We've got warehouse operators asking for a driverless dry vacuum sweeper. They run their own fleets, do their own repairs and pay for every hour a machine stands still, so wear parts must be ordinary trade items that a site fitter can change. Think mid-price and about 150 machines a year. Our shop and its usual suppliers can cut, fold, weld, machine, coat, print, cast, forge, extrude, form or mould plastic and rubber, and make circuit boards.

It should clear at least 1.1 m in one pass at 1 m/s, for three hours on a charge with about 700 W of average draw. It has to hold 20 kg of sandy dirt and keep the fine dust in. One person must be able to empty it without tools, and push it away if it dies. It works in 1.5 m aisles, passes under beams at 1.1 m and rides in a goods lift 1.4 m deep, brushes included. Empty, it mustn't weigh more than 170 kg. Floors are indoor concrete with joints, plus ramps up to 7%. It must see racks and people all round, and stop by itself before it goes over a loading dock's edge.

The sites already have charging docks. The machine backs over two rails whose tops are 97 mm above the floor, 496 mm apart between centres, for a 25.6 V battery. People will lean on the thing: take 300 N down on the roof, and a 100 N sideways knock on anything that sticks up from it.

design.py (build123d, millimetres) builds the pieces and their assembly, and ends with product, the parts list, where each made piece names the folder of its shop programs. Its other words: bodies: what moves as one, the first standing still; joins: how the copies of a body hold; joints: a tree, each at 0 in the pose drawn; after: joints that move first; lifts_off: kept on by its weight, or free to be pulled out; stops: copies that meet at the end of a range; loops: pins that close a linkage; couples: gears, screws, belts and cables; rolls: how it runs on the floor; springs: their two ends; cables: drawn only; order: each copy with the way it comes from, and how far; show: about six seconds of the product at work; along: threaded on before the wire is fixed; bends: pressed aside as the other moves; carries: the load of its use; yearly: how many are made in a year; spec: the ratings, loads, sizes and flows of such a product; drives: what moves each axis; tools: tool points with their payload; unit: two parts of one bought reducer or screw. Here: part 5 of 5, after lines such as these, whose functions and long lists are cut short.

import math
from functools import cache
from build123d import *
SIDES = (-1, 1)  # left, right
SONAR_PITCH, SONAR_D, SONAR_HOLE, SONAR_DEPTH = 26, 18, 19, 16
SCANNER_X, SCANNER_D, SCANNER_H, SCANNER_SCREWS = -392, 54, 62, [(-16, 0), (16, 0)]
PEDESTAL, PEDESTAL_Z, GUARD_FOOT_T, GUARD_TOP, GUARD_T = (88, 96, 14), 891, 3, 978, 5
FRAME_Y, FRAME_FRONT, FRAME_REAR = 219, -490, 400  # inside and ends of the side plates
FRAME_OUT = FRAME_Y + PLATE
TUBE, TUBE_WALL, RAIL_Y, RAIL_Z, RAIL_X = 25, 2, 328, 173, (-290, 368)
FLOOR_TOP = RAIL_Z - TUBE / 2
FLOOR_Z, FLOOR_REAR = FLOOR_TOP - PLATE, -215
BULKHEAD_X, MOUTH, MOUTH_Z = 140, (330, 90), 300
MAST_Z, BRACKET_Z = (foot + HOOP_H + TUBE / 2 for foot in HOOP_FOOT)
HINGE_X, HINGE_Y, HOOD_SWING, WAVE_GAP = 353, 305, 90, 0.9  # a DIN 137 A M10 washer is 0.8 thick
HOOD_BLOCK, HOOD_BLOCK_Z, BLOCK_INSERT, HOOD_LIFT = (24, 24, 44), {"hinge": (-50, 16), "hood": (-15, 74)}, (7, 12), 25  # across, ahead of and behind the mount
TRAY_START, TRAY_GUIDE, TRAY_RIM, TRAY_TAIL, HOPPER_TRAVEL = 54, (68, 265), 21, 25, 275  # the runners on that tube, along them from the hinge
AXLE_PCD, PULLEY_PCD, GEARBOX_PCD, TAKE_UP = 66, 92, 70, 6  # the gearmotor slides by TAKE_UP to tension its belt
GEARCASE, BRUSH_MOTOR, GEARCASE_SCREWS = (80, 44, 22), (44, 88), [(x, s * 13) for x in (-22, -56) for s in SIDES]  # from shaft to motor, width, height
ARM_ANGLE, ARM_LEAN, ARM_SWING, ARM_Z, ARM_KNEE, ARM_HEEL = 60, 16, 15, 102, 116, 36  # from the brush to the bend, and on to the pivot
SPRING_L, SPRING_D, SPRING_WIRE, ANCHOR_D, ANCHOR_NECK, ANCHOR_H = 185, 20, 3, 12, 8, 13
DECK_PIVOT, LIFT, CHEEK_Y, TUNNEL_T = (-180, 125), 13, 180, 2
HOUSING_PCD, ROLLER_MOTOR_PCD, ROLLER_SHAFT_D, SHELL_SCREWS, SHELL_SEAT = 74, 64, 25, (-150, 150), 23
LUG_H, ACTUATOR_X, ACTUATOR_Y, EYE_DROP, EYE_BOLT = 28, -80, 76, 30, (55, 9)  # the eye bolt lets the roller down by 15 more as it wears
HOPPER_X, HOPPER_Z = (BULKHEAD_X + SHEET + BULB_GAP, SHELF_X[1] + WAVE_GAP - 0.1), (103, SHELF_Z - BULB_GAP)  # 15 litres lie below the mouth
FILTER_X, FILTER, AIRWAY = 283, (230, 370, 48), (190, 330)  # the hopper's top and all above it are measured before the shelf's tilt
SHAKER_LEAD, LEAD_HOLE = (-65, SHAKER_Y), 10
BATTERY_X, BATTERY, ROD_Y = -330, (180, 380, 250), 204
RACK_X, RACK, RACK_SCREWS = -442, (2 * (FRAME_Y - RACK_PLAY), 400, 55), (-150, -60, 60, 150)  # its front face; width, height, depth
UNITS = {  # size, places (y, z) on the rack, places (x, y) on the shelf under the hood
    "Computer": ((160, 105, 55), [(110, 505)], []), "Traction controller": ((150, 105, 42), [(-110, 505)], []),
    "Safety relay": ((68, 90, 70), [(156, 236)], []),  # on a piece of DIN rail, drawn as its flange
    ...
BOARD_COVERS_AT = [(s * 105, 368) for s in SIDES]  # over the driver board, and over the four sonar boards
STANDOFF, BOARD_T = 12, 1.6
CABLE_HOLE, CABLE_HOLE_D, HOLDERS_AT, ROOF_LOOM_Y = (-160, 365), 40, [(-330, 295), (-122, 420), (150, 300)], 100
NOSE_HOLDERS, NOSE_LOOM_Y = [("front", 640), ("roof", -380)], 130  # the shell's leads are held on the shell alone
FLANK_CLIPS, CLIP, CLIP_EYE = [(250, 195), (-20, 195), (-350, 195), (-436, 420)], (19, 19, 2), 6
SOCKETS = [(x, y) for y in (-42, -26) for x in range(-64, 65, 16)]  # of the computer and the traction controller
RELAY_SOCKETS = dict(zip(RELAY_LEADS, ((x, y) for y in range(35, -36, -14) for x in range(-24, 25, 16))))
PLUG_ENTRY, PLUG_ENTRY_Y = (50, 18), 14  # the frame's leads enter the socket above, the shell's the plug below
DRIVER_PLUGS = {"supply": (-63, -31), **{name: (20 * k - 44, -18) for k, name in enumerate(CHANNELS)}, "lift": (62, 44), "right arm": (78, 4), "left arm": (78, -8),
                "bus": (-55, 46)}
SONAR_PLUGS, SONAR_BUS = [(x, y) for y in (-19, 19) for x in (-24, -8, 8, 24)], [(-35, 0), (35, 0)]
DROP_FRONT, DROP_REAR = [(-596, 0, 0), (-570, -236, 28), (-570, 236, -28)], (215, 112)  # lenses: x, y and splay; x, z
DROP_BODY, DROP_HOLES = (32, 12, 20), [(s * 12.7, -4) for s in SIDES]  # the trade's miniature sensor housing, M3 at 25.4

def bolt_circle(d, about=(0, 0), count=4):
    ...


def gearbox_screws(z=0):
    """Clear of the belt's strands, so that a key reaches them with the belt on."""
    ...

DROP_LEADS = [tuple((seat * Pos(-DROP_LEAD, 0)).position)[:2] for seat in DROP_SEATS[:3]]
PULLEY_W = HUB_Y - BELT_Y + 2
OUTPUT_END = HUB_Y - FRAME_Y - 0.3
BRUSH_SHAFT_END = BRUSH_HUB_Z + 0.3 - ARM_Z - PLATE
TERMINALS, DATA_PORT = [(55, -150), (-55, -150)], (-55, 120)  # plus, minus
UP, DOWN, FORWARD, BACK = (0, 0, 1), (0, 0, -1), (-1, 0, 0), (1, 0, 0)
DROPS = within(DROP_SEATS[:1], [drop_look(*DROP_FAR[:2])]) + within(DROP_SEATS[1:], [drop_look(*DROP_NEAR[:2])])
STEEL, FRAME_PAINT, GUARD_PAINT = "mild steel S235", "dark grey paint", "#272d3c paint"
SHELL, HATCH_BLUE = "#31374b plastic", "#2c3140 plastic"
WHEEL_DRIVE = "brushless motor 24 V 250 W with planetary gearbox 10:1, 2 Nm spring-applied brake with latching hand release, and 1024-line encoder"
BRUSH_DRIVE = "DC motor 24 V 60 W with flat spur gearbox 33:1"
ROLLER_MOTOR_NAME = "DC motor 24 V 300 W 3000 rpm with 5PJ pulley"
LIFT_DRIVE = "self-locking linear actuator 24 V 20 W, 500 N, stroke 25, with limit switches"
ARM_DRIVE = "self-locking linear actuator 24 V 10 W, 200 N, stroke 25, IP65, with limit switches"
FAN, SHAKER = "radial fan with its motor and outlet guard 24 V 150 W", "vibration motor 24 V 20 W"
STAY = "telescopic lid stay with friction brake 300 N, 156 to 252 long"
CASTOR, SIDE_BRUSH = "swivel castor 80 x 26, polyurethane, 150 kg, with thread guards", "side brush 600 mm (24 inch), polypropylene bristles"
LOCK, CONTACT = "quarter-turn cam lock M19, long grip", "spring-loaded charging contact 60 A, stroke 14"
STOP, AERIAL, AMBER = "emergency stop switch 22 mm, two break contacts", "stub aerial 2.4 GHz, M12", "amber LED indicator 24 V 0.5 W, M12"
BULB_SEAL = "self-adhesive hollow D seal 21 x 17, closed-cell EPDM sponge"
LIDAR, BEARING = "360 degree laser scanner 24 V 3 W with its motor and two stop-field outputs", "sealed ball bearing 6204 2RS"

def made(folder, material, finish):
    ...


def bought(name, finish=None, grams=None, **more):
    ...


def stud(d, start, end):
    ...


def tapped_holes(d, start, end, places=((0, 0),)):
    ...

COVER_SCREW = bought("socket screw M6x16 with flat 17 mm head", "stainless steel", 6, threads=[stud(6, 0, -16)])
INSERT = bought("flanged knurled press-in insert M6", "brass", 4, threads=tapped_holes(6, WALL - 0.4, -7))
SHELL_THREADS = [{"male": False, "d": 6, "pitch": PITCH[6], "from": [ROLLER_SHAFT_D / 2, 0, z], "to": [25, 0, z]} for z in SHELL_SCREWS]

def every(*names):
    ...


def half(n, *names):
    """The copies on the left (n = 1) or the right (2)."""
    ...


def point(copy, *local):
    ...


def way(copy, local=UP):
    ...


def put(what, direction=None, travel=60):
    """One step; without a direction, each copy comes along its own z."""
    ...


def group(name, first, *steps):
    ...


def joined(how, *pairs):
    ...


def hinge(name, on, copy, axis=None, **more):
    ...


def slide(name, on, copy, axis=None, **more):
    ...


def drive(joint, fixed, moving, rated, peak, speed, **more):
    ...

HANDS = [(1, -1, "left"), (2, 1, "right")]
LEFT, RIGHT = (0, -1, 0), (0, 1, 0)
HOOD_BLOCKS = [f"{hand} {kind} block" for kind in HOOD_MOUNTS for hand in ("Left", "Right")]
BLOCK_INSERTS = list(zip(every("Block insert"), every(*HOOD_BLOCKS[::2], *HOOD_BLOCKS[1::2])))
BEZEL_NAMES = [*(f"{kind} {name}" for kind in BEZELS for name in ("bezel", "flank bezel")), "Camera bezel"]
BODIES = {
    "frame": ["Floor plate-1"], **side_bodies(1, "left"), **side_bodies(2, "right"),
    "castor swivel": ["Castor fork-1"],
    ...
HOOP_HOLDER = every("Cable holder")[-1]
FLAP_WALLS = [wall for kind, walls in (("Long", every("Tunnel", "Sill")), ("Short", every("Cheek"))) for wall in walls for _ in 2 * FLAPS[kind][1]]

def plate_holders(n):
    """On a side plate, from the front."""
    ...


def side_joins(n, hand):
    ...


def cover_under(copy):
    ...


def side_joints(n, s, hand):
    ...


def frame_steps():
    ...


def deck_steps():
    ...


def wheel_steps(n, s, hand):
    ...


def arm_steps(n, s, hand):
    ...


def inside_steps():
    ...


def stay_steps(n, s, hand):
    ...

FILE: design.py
def cover_steps():
    modules = list(zip(every(*BEZEL_NAMES), every("Sonar", "Floor sonar", "Camera")))
    sensors = [step for bezel, sensor in modules for step in group(bezel.lower(), bezel, put(sensor, -1, 30))]
    studs = dict(zip(every(*HOOD_BLOCKS), every("Hood stud")))
    return [*(step for insert, pad in BLOCK_INSERTS for step in group(pad.lower(), pad, put(insert), put(studs.get(pad, [])))),
            *group("hood", "Hood-1", put(every("Rear insert"), -1), put(every("Left grip", "Right grip"), DOWN),
                   *(put("@" + pad.lower(), FORWARD) for _, pad in BLOCK_INSERTS),
                   put(every("Lock body", "Lock barrel")), put(every("Lock backing", "Hood magnet")), put(every("Lock nut")),
                   put("Rear hatch-1", BACK), put(every("Rear screw"))),
            *group("hood frame", "Hood tie-1", put(every("Left tray", "Right tray"), FORWARD),  # its jig has one mandrel through both hinge eyes
                   *(put(f"{name}-{n}", (0, s, 0)) for name in ("Tie leg", "Hinge arm") for n, s, _ in HANDS)),
            *group("hopper", "Hopper-1", [{"put": every("Handle insert"), "path": [[-120, 0, 0], [0, 0, 150]]}], put("Handle-1"), put(every("Handle screw"))),
            *put("@hopper", BACK, 300), *put("Wave washer-3", BACK), *put("Latch-1"), *put("Hinge sleeve-3", BACK), *put("Sleeve screw-3"),
            *put("@hood frame", BACK, 400), *put(every("Wave washer")[:2], UP, 20), *put(every("Hinge sleeve")[:2], -1, 20),
            *put(every("Sleeve screw")[:2], 1, 25), *(step for hand in HANDS for step in stay_steps(*hand)),
            {"put": ["@hood"], "path": [[0, 0, HOOD_LIFT], [400, 0, 0]]}, *put(every("Hood knob"), 1, 18), *put(every("Lock cam"), -1), *sensors,
            *group("rib", "Nose rib-1", put(every("Rib insert"))),
            *group("shell", "Nose-1", put("Left panel-1", LEFT), put("Right panel-1", RIGHT), put("Left strap-1", RIGHT), put("Right strap-1", LEFT),
                   put("@rib", BACK), put("Legend plate-1"), put(every("Nose holder", "Cable clip"), 1, 20), put(every("Front vent pad", "Rear vent pad")),
                   put(every("Side insert", "Front insert"), -1, 20), put(every("Bezel insert", "Plinth insert"), 1, 10),
                   *(put("@" + bezel.lower(), way(bezel), 40) for bezel, _ in modules), put(every("Bezel screw"), 1, 20),
                   put(every("Head lamp", "Lens plate", "Stop switch", "Stop mushroom", "Aerial foot", "Aerial cap", "Amber lamp", "Amber lens",
                             "Roof button")), put(every("Large nut", "Small nut"), 1, 50), put(every("Front screw")[4:])),
            *put("@shell", UP, 850), *put(every("Panel screw")), *put(every("Rib washer")), *put(every("Rib screw")),
            *put(every("Plinth spacer")), *put("Plinth-1"), *put(every("Plinth screw")),
            *group("guard", "Guard foot-1", put(every("Front fin", "Rear fin"), UP), put(every("Green lamp")),
                   put(every("Scanner base", "Scanner head", "Scanner window", "Scanner lid"), UP, 100), put(every("Scanner screw"))),
            *put("@guard", UP), *put(every("Guard screw")), *put("Guard cap-1"), *put(every("Cap screw")),
            *put(["Left hatch-1", "Right hatch-1"]), *put("Front hatch-1", FORWARD), *put(every("Side screw") + every("Front screw")[:4]),
            *put(every("Brush plate", "Bristles"), DOWN, 100), *put(every("Brush washer")), *put(every("Brush screw"))]


# The harness. A cable is a list of corners (body, point), which cable() rounds.

LOOM_X = RACK_X - 100  # the leads run across the rack in this plane
LOOM_RUN, TAIL_RUN = HOLDERS_AT[0][0] - LOOM_X, HOLDERS_AT[2][0] - HOLDERS_AT[1][0]
RED, BLACK, GREY = "red rubber", "black rubber", "grey rubber"


def corners(copy, *local):
    body = next((name for name, members in BODIES.items() if copy in members), "frame")
    return [(body, point(copy, *p)) for p in local]


def via(*points):
    return [("frame", Vector(p)) for p in points]


def lead(copy, at, out, length=25):
    """From a terminal straight out."""
    return corners(copy, at, Vector(at) + Vector(out) * length)


def plug(copy, at, x=LOOM_X):
    """From a socket on the rack out to the loom; from a board's, through its cover's grommet."""
    name = copy.rpartition("-")[0]
    start = point(copy, *at, UNITS[name][0][2] + 6 if name in UNITS else BOARD_T)
    if name in UNITS or x != LOOM_X:
        return via(start, (x, start.Y, start.Z))
    y, z = (middle + (place - middle) / 5 for middle, place in zip(BOARD_COVERS_AT[start.Y > 0], (start.Y, start.Z)))
    return via(start, (RACK_X - 34, start.Y, start.Z), (RACK_X - 48, y, z), (x, y, z))


def relay(name):
    return plug("Safety relay-1", RELAY_SOCKETS[name])


def parted(d, finish, connector, k, source, *route):
    """A lead to a part of the shell: the frame's length ends in way k of a connector's socket, the shell's in the same way of its plug."""
    x, y = 6 * (k // 2) - 21, 8 * (k % 2) - 4
    return [cable(d, finish, source, plug(connector, (x, y + PLUG_ENTRY_Y))), cable(d, finish, plug(connector, (x, y - PLUG_ENTRY_Y)), *route)]


def held(holder, lane, before=30, after=30):
    """Through one of a cable holder's nine lanes."""
    return corners(holder, *[(x, 8 * (lane // 3 - 1), 9 + 8 * (lane % 3)) for x in (-before, after)])


def from_loom(n, lane, after=30):
    """From the rack's front through a side plate's first holder."""
    return held(plate_holders(n)[0], lane, LOOM_RUN, after)


def over_guard(n, lane, before=40, after=TAIL_RUN):
    """Through a side plate's middle holder, and on above the belt guard."""
    through = held(plate_holders(n)[1], lane, before, 16)
    _, y, z = through[-1][1]
    return through + via(*[(HOLDERS_AT[1][0] + run, y, z + 42) for run in (52, after)])


def to_tail(n, lane, before=40):
    """Over the belt guard, and down through a side plate's last holder."""
    return over_guard(n, lane, before) + held(plate_holders(n)[2], lane)[1:]


def cable(d, finish, start, *rest):
    """From start over the corners between to the last, which is given from its terminal outward."""
    stops = [*start, *(stop for part in rest[:-1] for stop in part), *rest[-1][::-1]]
    legs = [b - a for (_, a), (_, b) in zip(stops, stops[1:])]
    wanted = [0, *(4 * d * math.tan(math.radians(a.get_angle(b)) / 2) + 1 for a, b in zip(legs, legs[1:])), 0]
    share = [min(1, (leg.length - 1) / (a + b)) for leg, a, b in zip(legs, wanted, wanted[1:])]
    through = [[*stops[0], legs[0].normalized()]]
    for k, (body, corner) in enumerate(stops[1:-1], 1):
        cut = wanted[k] * min(share[k - 1], share[k])
        through += [[body, corner + leg.normalized() * s * cut, leg.normalized()] for s, leg in zip(SIDES, legs[k - 1:k + 1])]
    return {"d": d, "finish": finish, "through": through + [[*stops[-1], legs[-1].normalized()]]}


def over(y):
    """Over the rack's top edge, from behind."""
    return via((RACK_X + 20, y, FLOOR_TOP + RACK[1] + 24), (LOOM_X, y, FLOOR_TOP + RACK[1] + 24))


LOW, HIGH = (0, -20), (0, 20)  # a small unit's terminals


def power_cables():
    supply = DRIVER_PLUGS["supply"]
    plus, minus, data = (lead("Battery-1", (*at, BATTERY[2] + 12), UP, rise) for at, rise in zip((*TERMINALS, DATA_PORT), (110, 160, 160)))
    on_shelf = lambda copy, at: lead(copy, (*at, UNITS[copy[:-2]][0][2] + 6), UP, 50)
    fuse, isolator, logic, charge = ([on_shelf(copy, at) for at in (LOW, HIGH)] for copy in ("Main fuse-1", "Isolator-1", "Logic fuse-1", "Charge diode-1"))
    computer, traction = ([plug(f"{name}-1", at) for at in SOCKETS] for name in ("Computer", "Traction controller"))
    contact = lambda n: (to_tail(n, 4, 58), lead(f"Contact block-{n}", (0, 18, 24), RIGHT, 80))
    return [cable(9, RED, plus, fuse[0]), cable(9, RED, fuse[1], isolator[0]), cable(9, RED, isolator[1], over(-10), plug("Contactor-2", LOW)),
            cable(9, RED, plug("Contactor-2", HIGH), plug("Contactor-1", HIGH)), cable(8, RED, plug("Contactor-1", LOW), traction[5]),
            cable(8, BLACK, minus, over(-110)[1:], traction[4]),
            cable(8, RED, plug("Contactor-1", LOW), plug("Board fuse-1", LOW)),
            cable(6, RED, plug("Board fuse-1", HIGH), plug("Driver board-1", (supply[0], supply[1] - 3.6))),
            cable(6, BLACK, minus, over(-200)[1:], plug("Driver board-1", (supply[0], supply[1] + 3.6))),
            cable(8, RED, isolator[1], logic[1]), cable(3, RED, logic[0], over(20), computer[8]), cable(3, BLACK, minus, over(10)[1:], computer[8]),
            cable(3, RED, logic[0], over(195), relay("plus")), cable(3, BLACK, minus, over(0)[1:], relay("minus")),
            cable(8, RED, isolator[1], charge[0]), cable(8, RED, charge[1], via((-180, 241, 540)), *contact(2)),
            cable(8, BLACK, minus, via((-180, -241, 540)), *contact(1)),
            *(cable(4, GREY, relay(f"contactor {n}"), plug(f"Contactor-{n}", (-12, 0))) for n in (1, 2)),
            cable(5, BLACK, traction[9], relay("brake feed")), cable(4, GREY, traction[10], relay("torque off")),
            cable(4, GREY, data, over(150)[1:], computer[3]), cable(4, GREY, on_shelf("Sounder-1", LOW), over(170), computer[0]),
            cable(4, GREY, computer[9], relay("computer")),
            cable(4, GREY, computer[7], traction[3]), cable(4, GREY, computer[17], plug("Driver board-1", DRIVER_PLUGS["bus"]))]


def motor_cables():
    driver = {name: plug("Driver board-1", at) for name, at in DRIVER_PLUGS.items()}
    cables = [cable(8, BLACK, driver["roller"], from_loom(1, 8, 170), via((-160, -170, 300), (-165, -130, 335)),
                    lead("Roller motor-1", (0, 40, -110), RIGHT, 60)),
              cable(5, BLACK, driver["lift"], from_loom(2, 2, 170), via((-160, 150, 300)), lead("Actuator-1", (0, 38, 110), UP, 30)),
              cable(7, BLACK, driver["fan"], from_loom(1, 7), over_guard(1, 7, after=120), via((60, -200, 560)),
                    lead("Fan housing-1", (0, 46, 80), RIGHT, 60)),
              cable(5, BLACK, driver["shaker"], from_loom(2, 1), over_guard(2, 1, after=120),
                    via((40, 241, 520), point("Box grommet-1", 0, 0, 60)),
                    lead("Shaker-1", (-21, 0, 27), FORWARD, -21 - SHAKER_LEAD[0]))]
    for n, s, hand in HANDS:
        cables.append(cable(6, BLACK, driver[f"{hand} brush"], via((LOOM_X, s * 250, 370), (-490, s * 270, 300)),
                            lead(f"Brush motor-{n}", (-GEARCASE[0], s * BRUSH_MOTOR[0] / 2, 90), (0, s, 0), 45)))
        cables.append(cable(4, BLACK, driver[f"{hand} arm"], from_loom(n, 5, 170), via((-160, s * 150, 312), (-204, s * 110, 312), (-204, s * 30, 125)),
                            lead(f"Arm actuator-{n}", (44, 0, 30), DOWN, 50)))
        motor, count = (plug("Traction controller-1", SOCKETS[8 - k if n == 1 else k]) for k in (0, 2))
        cables.append(cable(4, GREY, count, relay(f"{hand} count")))
        for k, (name, d, radius, z, source) in enumerate((("stator", 8, 38, -76, motor), ("brake", 5, 36, -181, relay(f"{hand} brake")),
                                                          ("encoder", 4, 22, -192, relay(f"{hand} encoder")))):
            lane, x, height = (k if n == 1 else 6 + k), CABLE_HOLE[0] + 8 * (1 - k), CABLE_HOLE[1]
            hole = [(x, s * y, height) for y in (FRAME_OUT + 45, FRAME_Y - 20)]
            cables.append(cable(d, BLACK if k < 2 else GREY, source, from_loom(n, lane), via(*hole),
                                lead(f"Wheel {name}-{n}", (-radius, 0, z), FORWARD, -x - radius)))
    return cables


def drop_lead(n):
    """From a drop sensor up, and back to the rack's front."""
    copy = f"Drop sensor-{n}"
    start = lead(copy, (0, 0, -DROP_BODY[2]), DOWN, 20 if n == 1 else 43)
    x, y, _ = start[1][1]
    if n > len(DROP_FRONT):
        side = 1 + (y > 0)
        return start + via((x, y, 230)) + (from_loom(side, 3) + to_tail(side, 3))[::-1]
    return start + via(*[(*DROP_LEADS[n - 1], z) for z in (FLOOR_Z - 16, FLOOR_TOP + 30)])


def sonar_lead(copy):
    """From a sonar back to the shell's plug."""
    x, y, z = point(copy)
    n, s, _ = HANDS[y > 0]
    start = lead(copy, (-SONAR_PITCH / 2 * s, 0, -SONAR_DEPTH), DOWN, 14)
    knee = start[1][1]
    if x > 0:  # along the flank, above every panel post
        *low, high = (corners(clip, *[(run, 0, CLIP[2] + CLIP_EYE / 2) for run in (40, -40)]) for clip in half(n, "Cable clip"))
        z = FLANK_CLIPS[-1][1]
        start += [corner for clip in (*low, high) for corner in clip]
    elif z < FLOOR_TOP:
        z = FLOOR_TOP + 30
        start += via((knee.X, knee.Y, z))
    return start + (via((LOOM_X + 20, s * 240, z + 10)) if abs(y) > RAIL_Y else [])


def sensor_cables():
    cables = [cable(4, GREY, plug("Computer-1", SOCKETS[6]), plug("Sonar board-2", SONAR_BUS[1])),
              *(cable(4, GREY, plug(f"Sonar board-{a}", SONAR_BUS[i], RACK_X - 45), plug(f"Sonar board-{b}", SONAR_BUS[j], RACK_X - 45))
                for a, i, b, j in ((2, 0, 1, 1), (1, 0, 4, 1), (4, 0, 3, 0))),
              *(cable(4, GREY, relay(f"drop {n}"), drop_lead(n)) for n in range(1, len(DROPS) + 1)),
              cable(4, GREY, relay("hood"), via((LOOM_X + 10, ROOF_LOOM_Y, 620)), held(HOOP_HOLDER, 4, 70, 40),
                    via((-190, 56, BRACKET_Z + 15), (-100, 56, BRACKET_Z + 15)), lead("Hood switch-1", (0, 9, 10), RIGHT, 23))]
    for n, s, _ in HANDS:
        sonars = [c for c in every("Sonar", "Floor sonar") if point(c).Y * s > 0]
        inputs = [plug(board, at) for board in half(n, "Sonar board") for at in SONAR_PLUGS[1:]]
        for k, (source, sonar) in enumerate(zip(inputs, sonars)):
            cables += parted(3, GREY, f"Shell plug-{n}", k, source, sonar_lead(sonar))
    return cables + parted(4, BLACK, "Shell plug-1", len(sonars), plug("Driver board-1", DRIVER_PLUGS["lamps"]), via((LOOM_X + 20, -40, 570)),
                           lead("Head lamp-1", (0, 0, -30), DOWN))


def roof_cables():
    """All else that the nose carries. The scanner's leads unplug at its base and the green lamps' under the guard's foot, so that the guard comes off first."""
    computer = [plug("Computer-1", at) for at in SOCKETS]
    front = lambda n, lane: via((LOOM_X - 20, SIDES[n - 1] * 110, 520)) + held(half(n, "Nose holder")[0], lane)
    brow = lambda n: via((-510, SIDES[n - 1] * NOSE_LOOM_Y, 770))
    loom = lambda n, lane: front(n, lane) + brow(n) + held(half(n, "Nose holder")[1], lane)
    under = lambda copy: lead(copy, (0, 0, -18), DOWN)
    mast = lambda n, lane, copy, y: (front(n, lane), via((-490, point(copy, 0, y, 0).Y, MAST_Z + 15)), lead(copy, (0, y, 0), DOWN, 80))
    leads = [(4, GREY, computer[5], via((LOOM_X - 56, 0, FLOOR_TOP + 40)), lead("Camera-1", (0, 0, -28), DOWN, 14)),
             (6, GREY, relay("stop"), loom(2, 7), via((-230, 0, 795)), lead("Stop switch-1", (0, 0, -48), DOWN, 40)),
             (5, GREY, computer[4], *mast(1, 7, "Scanner base-1", -3)), (5, GREY, relay("scanner"), *mast(1, 8, "Scanner base-1", 3))]
    for n, _, _ in HANDS:
        leads += [(3, BLACK, computer[n], loom(n, 0), under(f"Aerial foot-{n}")), (4, BLACK, computer[9 + n], loom(n, 1), under(f"Amber lamp-{n}")),
                  (3, GREY, computer[11 + n], loom(n, 3), under(f"Roof button-{n}")),
                  (3, GREY, relay("reset") if n == 2 else computer[14], loom(n, 4), under(f"Roof button-{n + 2}")),
                  *((1.5, colour, computer[14 + n], *mast(n, lane, f"Green lamp-{n}", pin)) for pin, lane, colour in zip(SIDES, (2, 5), (RED, BLACK)))]
    return [length for k, (d, finish, source, *route) in enumerate(leads) for length in parted(d, finish, "Roof plug-1", k, source, *route)]


product = {
    "name": "Autonomous vacuum floor sweeper",
    "yearly": 150,
    "pieces": {
        "Side plate": made("side_plate", STEEL, FRAME_PAINT),
        "Floor plate": made("floor_plate", STEEL, FRAME_PAINT),
        "Shelf": made("shelf", STEEL, FRAME_PAINT),
        "Bulkhead": made("bulkhead", STEEL, FRAME_PAINT),
        "Fence": made("fence", STEEL, FRAME_PAINT),
        "Throat plate": made("throat_plate", STEEL, FRAME_PAINT),
        "Runner": made("runner", STEEL, FRAME_PAINT),
        "Outrigger": made("outrigger", STEEL, FRAME_PAINT),
        "Rail": made("rail", STEEL, FRAME_PAINT),
        "Front hoop": made("front_hoop", STEEL, FRAME_PAINT),
        "Rear hoop": made("rear_hoop", STEEL, FRAME_PAINT),
        "Panel post": made("panel_post", STEEL, FRAME_PAINT),
        "Tail foot": made("tail_foot", STEEL, FRAME_PAINT),
        "Mast plate": made("mast_plate", STEEL, FRAME_PAINT),
        "Pillar": made("pillar", STEEL, FRAME_PAINT),
        "Roof bracket": made("roof_bracket", STEEL, FRAME_PAINT),
        "Nip bar": made("nip_bar", STEEL, FRAME_PAINT),
        "Pan lug": made("pan_lug", STEEL, FRAME_PAINT),
        "Stub axle": made("stub_axle", "steel C45", "blackened steel"),
        "Axle screw": bought("ISO4762 M5x12"),
        "Wheel hub": made("wheel_hub", "aluminium 6061-T6", FRAME_PAINT),
        "Tyre": bought("press-on polyurethane tyre 220 x 48, for a 116 hub", "#3a3b3f plastic", 1550, material="TPU"),
        "Wheel bearing inner": bought(BEARING, "steel", 36, material="bearing steel 100Cr6"),
        "Wheel bearing outer": bought(BEARING, "steel", 70, material="bearing steel 100Cr6"),
        "Bearing spacer": made("bearing_spacer", "free-cutting steel 11SMnPb30", "zinc steel"),
        "Wheel pulley": bought("timing pulley ring 56-8M-12", "aluminium", 470, threads=tapped_holes(5, PULLEY_W, 0, bolt_circle(PULLEY_PCD))),
        "Pulley screw": bought("ISO7380 M5x55"),
        "Drive belt": bought("carbon-cord timing belt 8M-896-12, working pull 1400 N", "black rubber", 50, material="rubber"),
        "Drive pulley": bought("flanged timing pulley 22-8M-12, bore 20 with keyway", "steel", 270),
        "Gearbox": bought(WHEEL_DRIVE, "aluminium", 1200, threads=tapped_holes(6, 0, -12, gearbox_screws())),
        "Gearbox output": bought(WHEEL_DRIVE, "steel", 550, threads=tapped_holes(8, OUTPUT_END, OUTPUT_END - 20)),
        "Wheel stator": bought(WHEEL_DRIVE, "black paint", 1500),
        "Wheel rotor": bought(WHEEL_DRIVE, "steel", 700),
        "Wheel brake": bought(WHEEL_DRIVE, "zinc steel", 600),
        "Wheel encoder": bought(WHEEL_DRIVE, "black plastic", 50),
        "Release lever": bought(WHEEL_DRIVE, "zinc steel", 80),
        "Gearbox washer": bought("ISO7089 M6"),
        "Gearbox screw": bought("ISO7380 M6x16"),
        "Pulley key": bought("parallel key DIN 6885 A 6x6x16", "steel", 4),
        "End washer": made("end_washer", STEEL, "zinc steel"),
        "End lock": bought("ribbed lock washer 8.4 x 13 x 1.2", "blackened steel", 1),
        "End screw": bought("ISO7380 M8x20"),
        "Belt guard": made("belt_guard", "aluminium 5052-H32", "aluminium"),
        "Window cover": made("window_cover", "aluminium 5052-H32", "aluminium"),
        "Belt pan": made("belt_pan", "aluminium 5052-H32", "aluminium"),
        "Belt guard screw": bought("ISO7380 M4x6"),
        "Castor seat": made("castor_seat", STEEL, FRAME_PAINT),
        "Castor plate": bought(CASTOR, "zinc steel", 260),
        "Castor fork": bought(CASTOR, "zinc steel", 230),
        "Castor wheel": bought(CASTOR, "#3a3b3f plastic", 180),
        "Castor stud": bought("STUD M8x20"),
        "Castor nut": bought("ISO7040 M8"),
        "Pivot bracket": made("pivot_bracket", STEEL, FRAME_PAINT),
        "Anchor bracket": made("anchor_bracket", STEEL, FRAME_PAINT),
        "Brush arm": made("brush_arm", STEEL, FRAME_PAINT),
        "Arm boss": made("arm_boss", STEEL, FRAME_PAINT),
        "Arm lever": made("arm_lever", STEEL, FRAME_PAINT),
        "Bush": bought("flanged sintered bronze bush 16 x 20 x 14", "bronze", 15),
        "Arm pin": made("arm_pin", "steel C45", "blackened steel"),
        "Arm screw": bought("ISO7380 M8x20"),
        "Spring post": made("spring_post", STEEL, FRAME_PAINT),
        "Arm spring": bought("tension spring 3 x 20, free length 145, 4 N/mm", "steel", 120, material="spring steel"),
        "Arm actuator": bought(ARM_DRIVE, "aluminium", 420),
        "Arm actuator rod": bought(ARM_DRIVE, "aluminium", 90),
        "Brush motor": bought(BRUSH_DRIVE, "aluminium", 1150, threads=tapped_holes(5, 0, 10, GEARCASE_SCREWS)),
        "Brush shaft": bought(BRUSH_DRIVE, "steel", 120, threads=tapped_holes(5, BRUSH_SHAFT_END, BRUSH_SHAFT_END + 12.5)),
        "Brush motor screw": bought("ISO7380 M5x12"),
        "Brush key": bought("parallel key DIN 6885 A 4x4x18", "steel", 2),
        "Brush hub": made("brush_hub", "aluminium 6061-T6", GUARD_PAINT),
        "Hub washer": bought("wide washer 5.3 x 20 x 1.5", "zinc steel", 3),
        "Hub lock": bought("ribbed lock washer 5.3 x 9 x 1", "blackened steel", 0.3),
        "Hub screw": bought("ISO7380 M5x12"),
        "Brush plate": bought(SIDE_BRUSH, SHELL, 200),
        "Bristles": bought(SIDE_BRUSH, "#3d342e plastic", 650, material="PP", flexible=True),
        "Brush washer": bought("thick washer DIN 7349, 6.4 x 17 x 3", "zinc steel", 5),
        "Brush screw": bought("ISO7380 M6x16"),
        "Strip bracket": made("strip_bracket", STEEL, FRAME_PAINT),
        "Bracket screw": bought("ISO7380 M4x6"),
        "Strip brush": bought("nylon strip brush 400 x 80 in an aluminium holder", "#3d3936 plastic", 220),
        "Strip nut": bought("CLINCH M4"),
        "Strip screw": bought("ISO7380 M4x12"),
        "Cheek": made("cheek", STEEL, FRAME_PAINT),
        "Tunnel": made("tunnel", STEEL, FRAME_PAINT),
        "Sill": made("sill", STEEL, FRAME_PAINT),
        "Cross tube": made("cross_tube", STEEL, FRAME_PAINT),
        "Lug": made("lug", STEEL, FRAME_PAINT),
        "Lift lug": made("lift_lug", STEEL, FRAME_PAINT),
        "Belt shroud": made("belt_shroud", STEEL, FRAME_PAINT),
        "Deck shaft": made("deck_shaft", "steel C45", "blackened steel"),
        "Deck screw": bought("ISO7380 M8x20"),
        "Long flap": made("long_flap", "rubber NR", "black rubber"),
        "Throat lip": made("throat_lip", "rubber NR", "black rubber"),
        "Short flap": made("short_flap", "rubber NR", "black rubber"),
        "Long strip": made("long_strip", STEEL, "zinc steel"),
        "Short strip": made("short_strip", STEEL, "zinc steel"),
        "Flap nut": bought("CLINCH M4"),
        "Flap screw": bought("ISO7380 M4x12"),
        "Lower roller half": bought("half shell of a roller brush 200 x 330, polypropylene tufts, counterbored", "#4a423b plastic", 1000),
        "Upper roller half": bought("half shell of a roller brush 200 x 330, polypropylene tufts, with brass threads", "#4a423b plastic", 1000,
                                    threads=SHELL_THREADS),
        "Roller screw": bought("ISO7380 M6x45"),
        "Roller shaft": made("roller_shaft", "steel C45", "blackened steel"),
        "Bearing housing": made("bearing_housing", "aluminium 6061-T6", "aluminium"),
        "Roller bearing inner": bought(BEARING, "steel", 36, material="bearing steel 100Cr6"),
        "Roller bearing outer": bought(BEARING, "steel", 70, material="bearing steel 100Cr6"),
        "Bearing spring": bought("wave spring for a 47 bore, free length 8, 30 N/mm", "steel", 8, material="spring steel"),
        "Housing nut": bought("CLINCH M5"),
        "Housing screw": bought("ISO7380 M5x14"),
        "Roller pulley": bought("ribbed pulley 5PJ 132, bore 20 with keyway", "aluminium", 300),
        "Roller motor": bought(ROLLER_MOTOR_NAME, "black paint", 2300, threads=tapped_holes(5, 0, -10, bolt_circle(ROLLER_MOTOR_PCD))),
        "Roller rotor": bought(ROLLER_MOTOR_NAME, "steel", 1000),
        "Roller motor screw": bought("ISO7380 M5x12"),
        "Roller belt": bought("elastic ribbed belt 5PJ 584", "black rubber", 30, material="rubber"),
        "Eye bolt": bought("eye bolt DIN 444 LB M8x55", "zinc steel", 30, threads=[stud(8, 12, EYE_BOLT[0])]),
        "Eye nut": bought("ISO4032 M8"),
        "Actuator": bought(LIFT_DRIVE, "aluminium", 750),
        "Actuator rod": bought(LIFT_DRIVE, "stainless steel", 150),
        "Clevis pin": bought("grooved clevis pin 8 x 23", "zinc steel", 11),
        "E clip": bought("DIN6799 6"),
        "Mouth gasket": bought(f"{BULB_SEAL}, 890 long", "dark grey foam", 52, material="foam"),
        "Hopper gasket": bought(f"{BULB_SEAL}, 1090 long", "dark grey foam", 65, material="foam"),
        "Top gasket": made("top_gasket", "foam", "dark grey foam"),
        "Hopper": made("hopper", "HDPE", "grey plastic"),
        "Handle": made("handle", "aluminium 5052-H32", "aluminium"),
        "Handle insert": INSERT,
        "Handle screw": bought("ISO7380 M6x16"),
        "Latch": made("latch", STEEL, "zinc steel"),
        "Filter": bought("pleated panel filter 370 x 230 x 48, class M, in a sealing frame", "white plastic", 900),
        "Shaker frame": made("shaker_frame", "aluminium 5052-H32", "aluminium"),
        "Filter box": made("filter_box", "ABS", "black plastic"),
        "Knob sleeve": bought("spacer sleeve 6.4 x 12 x 70", "aluminium", 15),
        "Knob": bought("star knob screw DIN 6336 32, M6x80", "black plastic", 30, threads=[stud(6, 0, -80)]),
        "Shelf nut": bought("CLINCH M6"),
        "Fan housing": bought(FAN, "black plastic", 1700),
        "Impeller": bought(FAN, "aluminium", 500),
        "Fan screw": bought("ISO7380 M4x12"),
        "Fan washer": bought("ISO7089 M4"),
        "Fan nut": bought("ISO10511 M4"),
        "Box grommet": bought("push-in sealing grommet for a 10 mm hole and a 5 mm lead", "black rubber", 1, material="rubber"),
        "Shaker": bought(SHAKER, "black paint", 300),
        "Shaker weight": bought(SHAKER, "steel", 130),
        "Shaker nut": bought("CLINCH M4"),
        "Shaker screw": bought("ISO7380 M4x10"),
        "Battery tray": made("battery_tray", STEEL, "zinc steel"),
        "Battery": bought("LiFePO4 battery 25.6 V 100 Ah with 150 A BMS protection, thermistor and data port", "#2b5d8c plastic", 22000),
        "Battery clamp": made("battery_clamp", STEEL, "zinc steel"),
        "Battery rod": bought("ROD M6x280"),
        "Rod nut": bought("ISO4032 M6"),
        "Battery nut": bought("ISO7040 M6"),
        "Rack": made("rack", "aluminium 5052-H32", "aluminium"),
        "Rack screw": bought("ISO7380 M5x8"),
        "Computer": bought("fanless industrial computer 24 V 60 W with gyroscope, radio and RS-485", "aluminium", 1400),
        "Traction controller": bought("dual brushless motor controller 24 V 2 x 30 A with brake outputs and two-channel safe torque off", "aluminium", 700),
        "Safety relay": bought("configurable safety relay 24 V 6 W, 20 inputs, speed and direction monitor for two encoders, two-channel outputs "
                               "and four force-guided 6 A contacts", "yellow plastic", 450),
        "Contactor": bought("DC contactor 24 V 125 A with terminal boots", "black plastic", 370),
        "Main fuse": bought("fuse 125 A in its covered holder", "black plastic", 90),
        "Logic fuse": bought("fuse 7.5 A in its covered holder", "black plastic", 40),
        "Board fuse": bought("fuse 60 A in its covered holder", "black plastic", 50),
        "Isolator": bought("battery isolator switch 150 A with terminal boots", "red plastic", 180),
        "Charge diode": bought("ideal-diode charging module 24 V 100 A", "aluminium", 200),
        "Sounder": bought("warning sounder 24 V 1 W, 90 dB", "black plastic", 60),
        "Shell plug": bought("keyed 44-pole plug and socket, IP67, in a surface housing", "black plastic", 70),
        "Roof plug": bought("keyed modular plug and socket, 32 poles, two coaxial and two data inserts, IP65, in a surface housing", "black plastic", 110),
        "Rack nut": bought("CLINCH M4"),
        "Unit nut": bought("CLINCH M4"),
        "Unit screw": bought("ISO7380 M4x8"),
        "Standoff": bought("STANDOFF M3x12"),
        "Driver board": made("driver_board", "FR4", "green plastic"),
        "Sonar board": made("sonar_board", "FR4", "green plastic"),
        "Board screw": bought("ISO7380 M3x6"),
        "Board cover": made("board_cover", "ABS", "grey plastic"),
        "Cover grommet": bought("split sealing grommet for a 50 mm hole", "black rubber", 12, material="rubber"),  # its gel core is not drawn
        "Board cover screw": bought("ISO7380 M4x8"),
        "Long drop bracket": made("long_drop_bracket", STEEL, FRAME_PAINT),
        "Drop bracket": made("drop_bracket", STEEL, FRAME_PAINT),
        "Drop sensor": bought("infrared time-of-flight drop sensor 24 V 0.5 W with background suppression, set between 100 and 1000 mm, on while it sees the floor",
                              "black plastic", 20),
        "Sensor screw": bought("ISO7380 M3x16"),
        "Drop washer": bought("ISO7089 M4"),
        "Drop screw": bought("ISO7380 M4x8"),
        "Contact block": bought(CONTACT, "black plastic", 120),
        "Contact shoe": bought(CONTACT, "copper", 110),
        "Contact screw": bought("ISO7380 M4x8"),
        "Hood switch": bought("magnetic safety switch 24 V, on within 8 mm", "yellow plastic", 30),
        "Switch screw": bought("ISO7380 M4x8"),
        "Hood magnet": bought("MAGNET 15x8"),
        "Buffer": bought("rubber buffer 16 x 8 on a stud M5x35", "black rubber", 8, material="rubber", threads=[stud(5, -8, -43)]),
        "Buffer nut": bought("ISO4032 M5"),
        "Cable holder": bought("self-adhesive cable holder 28 x 34", "black plastic", 5),
        "Nose holder": bought("self-adhesive cable holder 28 x 34", "black plastic", 5),
        "Cable clip": bought("self-adhesive cable holder 19 x 19", "black plastic", 1),
        "Grommet": bought("push-in grommet for a 40 mm hole", "black rubber", 4, material="rubber"),
        "Floor grommet": bought("push-in grommet for a 10 mm hole", "black rubber", 1, material="rubber"),
        "Nose": made("nose", "ABS", SHELL),
        "Left panel": made("left_panel", "ABS", SHELL),
        "Right panel": made("right_panel", "ABS", SHELL),
        "Left strap": made("left_strap", "ABS", "black plastic"),
        "Right strap": made("right_strap", "ABS", "black plastic"),
        "Nose rib": made("nose_rib", "ABS", "black plastic"),
        "Rib insert": INSERT,
        "Rib washer": bought("thick washer DIN 7349, 6.4 x 17 x 3", "zinc steel", 5),
        "Rib screw": bought("ISO7380 M6x20"),
        "Panel screw": COVER_SCREW,
        "Left grip": made("left_grip", "resin", SHELL),
        "Right grip": made("right_grip", "resin", SHELL),
        "Left hatch": made("left_hatch", "ABS", HATCH_BLUE),
        "Right hatch": made("right_hatch", "ABS", HATCH_BLUE),
        "Side insert": INSERT,
        "Front vent pad": bought("round filter foam pad 55 x 3, 45 ppi", "#050506 foam", 0.2, material="foam"),
        "Rear vent pad": bought("round filter foam pad 39 x 3, 45 ppi", "#050506 foam", 0.1, material="foam"),
        "Side screw": COVER_SCREW,
        "Front hatch": made("front_hatch", "ABS", SHELL),
        "Front insert": INSERT,
        "Front screw": COVER_SCREW,
        "Hood": made("hood", "ABS", SHELL),
        "Rear hatch": made("rear_hatch", "ABS", SHELL),
        "Rear insert": INSERT,
        "Rear screw": COVER_SCREW,
        "Left hinge block": made("left_hinge_block", "ABS", "black plastic"),
        "Right hinge block": made("right_hinge_block", "ABS", "black plastic"),
        "Left hood block": made("left_hood_block", "ABS", "black plastic"),
        "Right hood block": made("right_hood_block", "ABS", "black plastic"),
        "Hinge arm": made("hinge_arm", STEEL, FRAME_PAINT),
        "Stay tube": bought(STAY, "zinc steel", 130),
        "Stay rod": bought(STAY, "stainless steel", 110),
        "Hood tie": made("hood_tie", STEEL, FRAME_PAINT),
        "Tie leg": made("tie_leg", STEEL, FRAME_PAINT),
        "Left tray": made("left_tray", STEEL, FRAME_PAINT),
        "Right tray": made("right_tray", STEEL, FRAME_PAINT),
        "Block insert": bought("INSERT M6x12"),
        "Hood stud": bought("shoulder screw ISO 7379 8 x 10, thread M6", "blackened steel", 11, threads=[stud(6, 0, -11)]),
        "Hood knob": bought("star knob screw DIN 6336 32, M6x16", "black plastic", 16, threads=[stud(6, 0, -16)]),
        "Hinge sleeve": made("hinge_sleeve", "free-cutting steel 11SMnPb30", "zinc steel"),
        "Wave washer": bought("DIN137 M10"),
        "Sleeve screw": bought("ISO7380 M6x16"),
        "Lock body": bought(LOCK, "chrome", 35, threads=[stud(19, 0, -22)]),
        "Lock barrel": bought(LOCK, "chrome", 50),
        "Lock cam": bought(LOCK, "zinc steel", 30),
        "Lock backing": bought("backing washer 19.5 x 44 x 2", "zinc steel", 19),
        "Lock nut": bought("lock nut M19x1", "zinc steel", 6, threads=tapped_holes(19, 0, 4)),
        "Square bezel": made("square_bezel", "ABS", SHELL),
        "Square flank bezel": made("square_bezel", "ABS", HATCH_BLUE),
        "Tall bezel": made("tall_bezel", "ABS", SHELL),
        "Tall flank bezel": made("tall_bezel", "ABS", HATCH_BLUE),
        "Low bezel": made("low_bezel", "ABS", SHELL),
        "Low flank bezel": made("low_bezel", "ABS", HATCH_BLUE),
        "Sonar": bought("twin ultrasonic sensor 40 kHz 5 V 0.1 W", "#e6e6e6 plastic", 18),
        "Floor sonar": bought("short twin ultrasonic sensor 40 kHz 5 V 0.1 W", "#e6e6e6 plastic", 16),
        "Bezel insert": bought("INSERT M2x3"),
        "Bezel screw": bought("ISO7045 M2x8", "blackened steel"),

        "Camera bezel": made("camera_bezel", "ABS", SHELL),
        "Camera": bought("barrel camera 24 mm, 5 V 1 W", "#3d55c8 plastic", 25),
        "Lens plate": made("lens_plate", "aluminium 5052-H32", GUARD_PAINT),
        "Head lamp": bought("LED panel lamp 50 mm, 24 V 3 W, M22x1.5", "white plastic", 45, threads=[stud(22, 0, -30)]),
        "Stop switch": bought(STOP, "#f2c418 plastic", 45, threads=[stud(22, 0, -18)]),
        "Stop mushroom": bought(STOP, "#c8141c plastic", 15),
        "Large nut": bought("panel nut M22x1.5", "black plastic", 3, threads=tapped_holes(22, 0, 5)),
        "Aerial foot": bought(AERIAL, SHELL, 15, threads=[stud(12, 0, -18)]),
        "Aerial cap": bought(AERIAL, "chrome", 20),
        "Amber lamp": bought(AMBER, SHELL, 10, threads=[stud(12, 0, -18)]),
        "Amber lens": bought(AMBER, "#f5b417 plastic", 1),
        "Legend plate": made("legend_plate", "ABS", SHELL),
        "Roof button": bought("flush piezo push switch M12", "stainless steel", 12, threads=[stud(12, 0, -18)]),
        "Small nut": bought("ISO4035 M12x1"),
        "Plinth spacer": bought("rubber washer 3.2 x 7 x 1.5", "black rubber", 0.1, material="rubber"),
        "Plinth": made("plinth", "ABS", SHELL),
        "Plinth insert": bought("INSERT M3x3"),
        "Plinth screw": bought("ISO10642 M3x10", "blackened steel"),
        "Guard foot": made("guard_foot", STEEL, GUARD_PAINT),
        "Front fin": made("front_fin", STEEL, GUARD_PAINT),
        "Rear fin": made("rear_fin", STEEL, GUARD_PAINT),
        "Guard cap": made("guard_cap", STEEL, GUARD_PAINT),
        "Guard screw": bought("ISO7380 M5x12"),
        "Cap screw": bought("ISO10642 M3x10", "blackened steel"),
        "Scanner base": bought(LIDAR, SHELL, 110, threads=tapped_holes(3, 0, 8, SCANNER_SCREWS)),
        "Scanner head": bought(LIDAR, "#c42a2a plastic", 60),
        "Scanner window": bought(LIDAR, "clear", 20),
        "Scanner lid": bought(LIDAR, SHELL, 20),
        "Scanner screw": bought("ISO10642 M3x10"),
        "Green lamp": bought("self-adhesive green LED light 24 V 0.1 W", "#3fdc5a plastic", 2),
    },
    "bodies": BODIES,
    # Screws in the drives, arms, deck and shaker that have no lock washer or lock nut carry a thread-locking patch, which their names leave out
    "joins": [
        *side_joins(1, "left"), *side_joins(2, "right"),
        *joined("weld", (["Floor plate-1", "Mast plate-1"], "Front hoop-1"), (every("Pillar"), "Mast plate-1"),
                ("Castor seat-1", "Floor plate-1"), ("Lift lug-1", "Tunnel-1"), (every("Belt shroud"), "Cheek-1"), ("Roof bracket-1", "Rear hoop-1"),
                (every("Front fin", "Rear fin"), "Guard foot-1")),
        *joined("press", (every("Front insert", "Plinth insert"), "Nose-1"), (every("Rear insert"), "Hood-1"), (every("Handle insert"), "Hopper-1"),
                (every("Standoff", "Rack nut"), "Rack-1"),
                (every("Shelf nut", "Unit nut"), "Shelf-1"), (every("Shaker nut"), "Shaker frame-1"), (every("Strip nut"), "Strip bracket-1"),
                (every("Castor stud"), "Castor seat-1"), (every("Floor grommet"), "Floor plate-1"),
                ("Box grommet-1", "Filter box-1"), (every("Rib insert"), "Nose rib-1"),
                *zip(every("Cover grommet"), every("Board cover")),
                *zip(every("Flap nut"), FLAP_WALLS), *BLOCK_INSERTS,
                *((insert, cover_under(insert)) for insert in every("Bezel insert"))),  # the small inserts are melted in
        *joined("glue", ("Mouth gasket-1", "Bulkhead-1"), (["Hopper gasket-1", "Top gasket-1"], "Shelf-1"), ("Top gasket-2", "Filter box-1"),
                (HOOP_HOLDER, "Front hoop-1"),
                (every(*HOOD_BLOCKS, "Hood magnet"), "Hood-1"), (every("Green lamp"), "Guard foot-1"), (every("Nose rib", "Legend plate"), "Nose-1"),
                *zip(every("Sonar", "Floor sonar", "Camera"), every(*BEZEL_NAMES))),  # the sensors are potted in their bezels
    ],
    "joints": [
        # The stays hold 2 x 300 N x 44 mm = 26 Nm; the open hood's weight asks 19. The far stay's 13 Nm twist the tie by 0.25 degrees, 3 mm at a grip.
        # With its two knobs slackened the hood lifts off its frame, so that a full hopper is taken from the trays from straight behind.
        hinge("hood", "frame", "Hinge sleeve-1", RIGHT, range=[0, HOOD_SWING], after={"left lock": 90, "right lock": 90},
              holds_by=["Stay tube-1", "Stay rod-1"]),
        *(joint for hand in HANDS for joint in side_joints(*hand)),
        hinge("castor swivel", "frame", "Castor fork-1"), hinge("castor wheel", "castor swivel", "Castor wheel-1", LEFT),
        hinge("deck", "frame", "Deck shaft-1", RIGHT, range=[0, LIFT]), hinge("roller", "deck", "Roller shaft-1", RIGHT),
        hinge("roller rotor", "deck", "Roller rotor-1", RIGHT),
        hinge("actuator", "frame", "Actuator-1", RIGHT), slide("ram", "actuator", "Actuator-1"),
        hinge("fan", "frame", "Impeller-1"), hinge("shaker", "frame", "Shaker weight-1"), hinge("scanner", "frame", "Scanner head-1"),
        hinge("latch", "frame", "Latch-1", holds_by=["Wave washer-3", "Latch-1"], after={"left lock": 90, "right lock": 90, "hood": HOOD_SWING}),
        {"name": "hopper", "type": "slide", "on": "frame", "moves": "hopper", "at": [HOPPER_X[0], 0, HOPPER_Z[0]], "axis": BACK, "range": [0, HOPPER_TRAVEL],
         "lifts_off": True, "after": {"left lock": 90, "right lock": 90, "hood": HOOD_SWING, "latch": 90}},
    ],
    "stops": [{"joint": "hood", "at": HOOD_SWING, "between": ["Hinge arm-1", "Outrigger-3"]}, {"joint": "hood", "at": 0, "between": ["Hood-1", "Buffer-3"]},
              {"joint": "hopper", "at": 0, "between": ["Hopper-1", "Mouth gasket-1"]}, {"joint": "hopper", "at": HOPPER_TRAVEL, "between": ["Hopper-1", "Left tray-1"]},
              *({"joint": f"{hand} arm", "at": end, "between": half(n, "Arm actuator", "Arm actuator rod")} for n, _, hand in HANDS for end in (0, ARM_SWING)),
              *({"joint": "deck", "at": end, "between": ["Actuator-1", "Actuator rod-1"]} for end in (0, LIFT))],
    "loops": [{"between": ["ram", "deck"], "at": point("Clevis pin-2"), "axis": RIGHT},
              *({"between": [f"{hand} ram", f"{hand} arm"], "at": point(f"Clevis pin-{2 * n + 6}"), "axis": way(f"Arm boss-{n}")} for n, _, hand in HANDS),
              *({"between": [f"{hand} stay rod", "hood"], "at": point(f"Clevis pin-{2 * n + 2}"), "axis": RIGHT} for n, _, hand in HANDS)],
    "couples": [
        *({"follows": f"{hand} gearbox", "drive": f"{hand} wheel", "between": [f"Drive pulley-{n}", f"Wheel pulley-{n}"], "belt": f"Drive belt-{n}"}
          for n, _, hand in HANDS),
        *({"follows": f"{hand} rotor", "drive": f"{hand} gearbox", "ratio": 10, "between": [f"Wheel rotor-{n}", f"Gearbox output-{n}"], "unit": True}
          for n, _, hand in HANDS),
        {"follows": "roller rotor", "drive": "roller", "between": ["Roller rotor-1", "Roller pulley-1"], "belt": "Roller belt-1"},
    ],
    # Swung out, 110 N x 43 mm = 4.7 Nm holds each arm against the floor's push and drag on the brush, about 2 Nm
    "springs": [{"copy": f"Arm spring-{n}", "from": ["frame", point(f"Arm spring-{n}", SPRING_L, 0, 0)], "to": [f"{hand} arm", point(f"Arm spring-{n}")]}
                for n, _, hand in HANDS],
    "bends": [["Throat lip-1", "Throat plate-1"], ["Throat lip-2", "Bulkhead-1"]],
    "rolls": {"along": FORWARD, "wheels": [["left wheel", "Tyre-1"], ["right wheel", "Tyre-2"], ["castor wheel", "Castor wheel-1"]]},
    "drives": [
        *(drive(f"{hand} wheel", f"Wheel stator-{n}", f"Wheel rotor-{n}", 15, 35, 520, brake=True) for n, _, hand in HANDS),  # 0.8 Nm x 10 x 56 / 22 x 0.85 = 17 Nm; 1 m/s
        *(drive(f"{hand} brush", f"Brush motor-{n}", f"Brush shaft-{n}", 5, 10, 540) for n, _, hand in HANDS),
        *(drive(f"{hand} arm", *half(n, "Arm actuator", "Arm actuator rod"), 18, 25, 6, brake=True) for n, _, hand in HANDS),
        drive("roller", "Roller motor-1", "Roller rotor-1", 5, 10, 3000),
        drive("deck", "Actuator-1", "Actuator rod-1", 39, 55, 5, brake=True),
        drive("fan", "Fan housing-1", "Impeller-1", 0.45, 0.9, 18000), drive("shaker", "Shaker-1", "Shaker weight-1", 0.06, 0.12, 18000),
        drive("scanner", "Scanner base-1", "Scanner head-1", 0.005, 0.01, 3600),
    ],
    "tools": [{"on": "Hopper-1", "at": [FILTER_X, 0, MOUTH_Z], "payload_kg": 20}],
    "carries": [{"on": ["Hopper-1"], "newtons": 200}],
    # Rails: battery 25.6 V -> 125 A fuse (25 mm2) -> isolator -> two contactors in series -> motor rail (49 A, 103 A peak); isolator -> 7.5 A fuse -> logic rail (4 A).
    #   The logic rail feeds the safety relay with the drop sensors, and the computer, which feeds the scanner, the sounder and the amber and green lamps,
    #   gives 5 V, 2 A to the camera and the sonar boards, and reads the battery's BMS.
    #   The charging contacts (50 A) reach the battery through the charge diode: they are dead away from the dock, and a flat battery charges with the computer off.
    # Traction controller (16 mm2): each wheel's motor (3 x 2.5 mm2, 25 A peak), through the grommets. Each brake with its release switch (4 x 0.5, 1 A)
    #   and each encoder (6 x 0.14) ends on the safety relay, which hands the counts on; a brake output reaches its coil only through two of the relay's contacts in series.
    #   It doesn't drive with a brake released by hand. It ramps at 0.5 m/s2 and reverses at 0.3 m/s at most; with a full hopper the castor lifts at 2.3 m/s2.
    # Driver board (60 A fuse, 10 mm2, 27 A, 53 A peak), as rated / peak / fuse: roller 12.5 / 25 / 30 A (2 x 4), fan 6.3 / 12.6 / 15 A (2 x 1.5),
    #   side brushes 2.5 / 5 / 7.5 A each (2 x 1), shaker 0.8 / 1.6 / 3 A, head lamp 0.1 A, and on two H-bridges the deck's actuator and both arms',
    #   1.6 / 3.2 / 5 A together (2 x 0.5). Shunts let it cut off a jammed roller, fan or brush.
    # Sonar boards: seven sonars each (3 x 0.14), through the two shell plugs. The boards and the traction controller hang on the computer's RS-485 bus; the roof buttons on its inputs.
    #   Stop, buttons, lamps, aerials, camera and scanner go through the roof plug: with the three plugs pulled behind the front hatch, no lead ties the shell to the frame.
    # Safety relay: every stop opens the brake contacts and both channels of safe torque off. The coils are then cut off from the rail and from the coasting motors,
    #   and drop out on their varistors, 100 ms after the signal at most.
    #   Emergency stop (the stop's two contacts, the hood switch): it also drops both contactors, and waits for the roof's reset button.
    #   Protective stop (the scanner's field, a drop sensor, the computer's heartbeat): the contactors stay in, and it restarts by itself 2 s after the cause has gone.
    #   While a drop sensor still sees no floor, it frees the halted wheels only to run away from that sensor, at 0.15 m/s and for 1 m at most, which it checks on both encoders.
    #   From 1 m/s on sliding tyres the stop takes 100 + 270 mm at a friction of 0.5, and 100 + 445 at 0.25; the floor is seen 546 ahead of the castor and 720 ahead of the tyres.
    #   In reverse, from 0.3 m/s, it takes 55 of the 215 that are seen.
    "cables": power_cables() + motor_cables() + sensor_cables() + roof_cables(),
    "order": [*frame_steps(), *(step for hand in HANDS for step in wheel_steps(*hand)), *deck_steps(), *(step for hand in HANDS for step in arm_steps(*hand)),
              *inside_steps(), *cover_steps()],
    "show": [
        {"move": {"deck": LIFT, "left arm": ARM_SWING, "right arm": ARM_SWING, "scanner": 720}, "seconds": 2.6},
        {"move": {"roll": 1200, "left brush": 1440, "right brush": 1440, "roller": 3840, "fan": 7200, "scanner": 4320}, "seconds": 3.2, "steady": True},
        {"move": {"deck": 0, "left arm": 0, "right arm": 0, "shaker": 1800}, "seconds": 2.6},
    ],
    "spec": {"grams": 130000,
             "size": [1155, 1260, GUARD_TOP], "volts": 25.6, "watts": 700, "run_hours": 3,
             "flows": [{"of": "air", "in": [BULKHEAD_X, 0, MOUTH_Z], "out": point("Hopper gasket-1", 0, 0, 10), "bore": 60},  # through the hopper to the filter's dirty side
                       {"of": "air", "in": point("Filter box-1", 0, 0, 20), "out": point("Fan housing-1", -105, 35, 30), "bore": 12}]},  # from its clean side through the fan
}
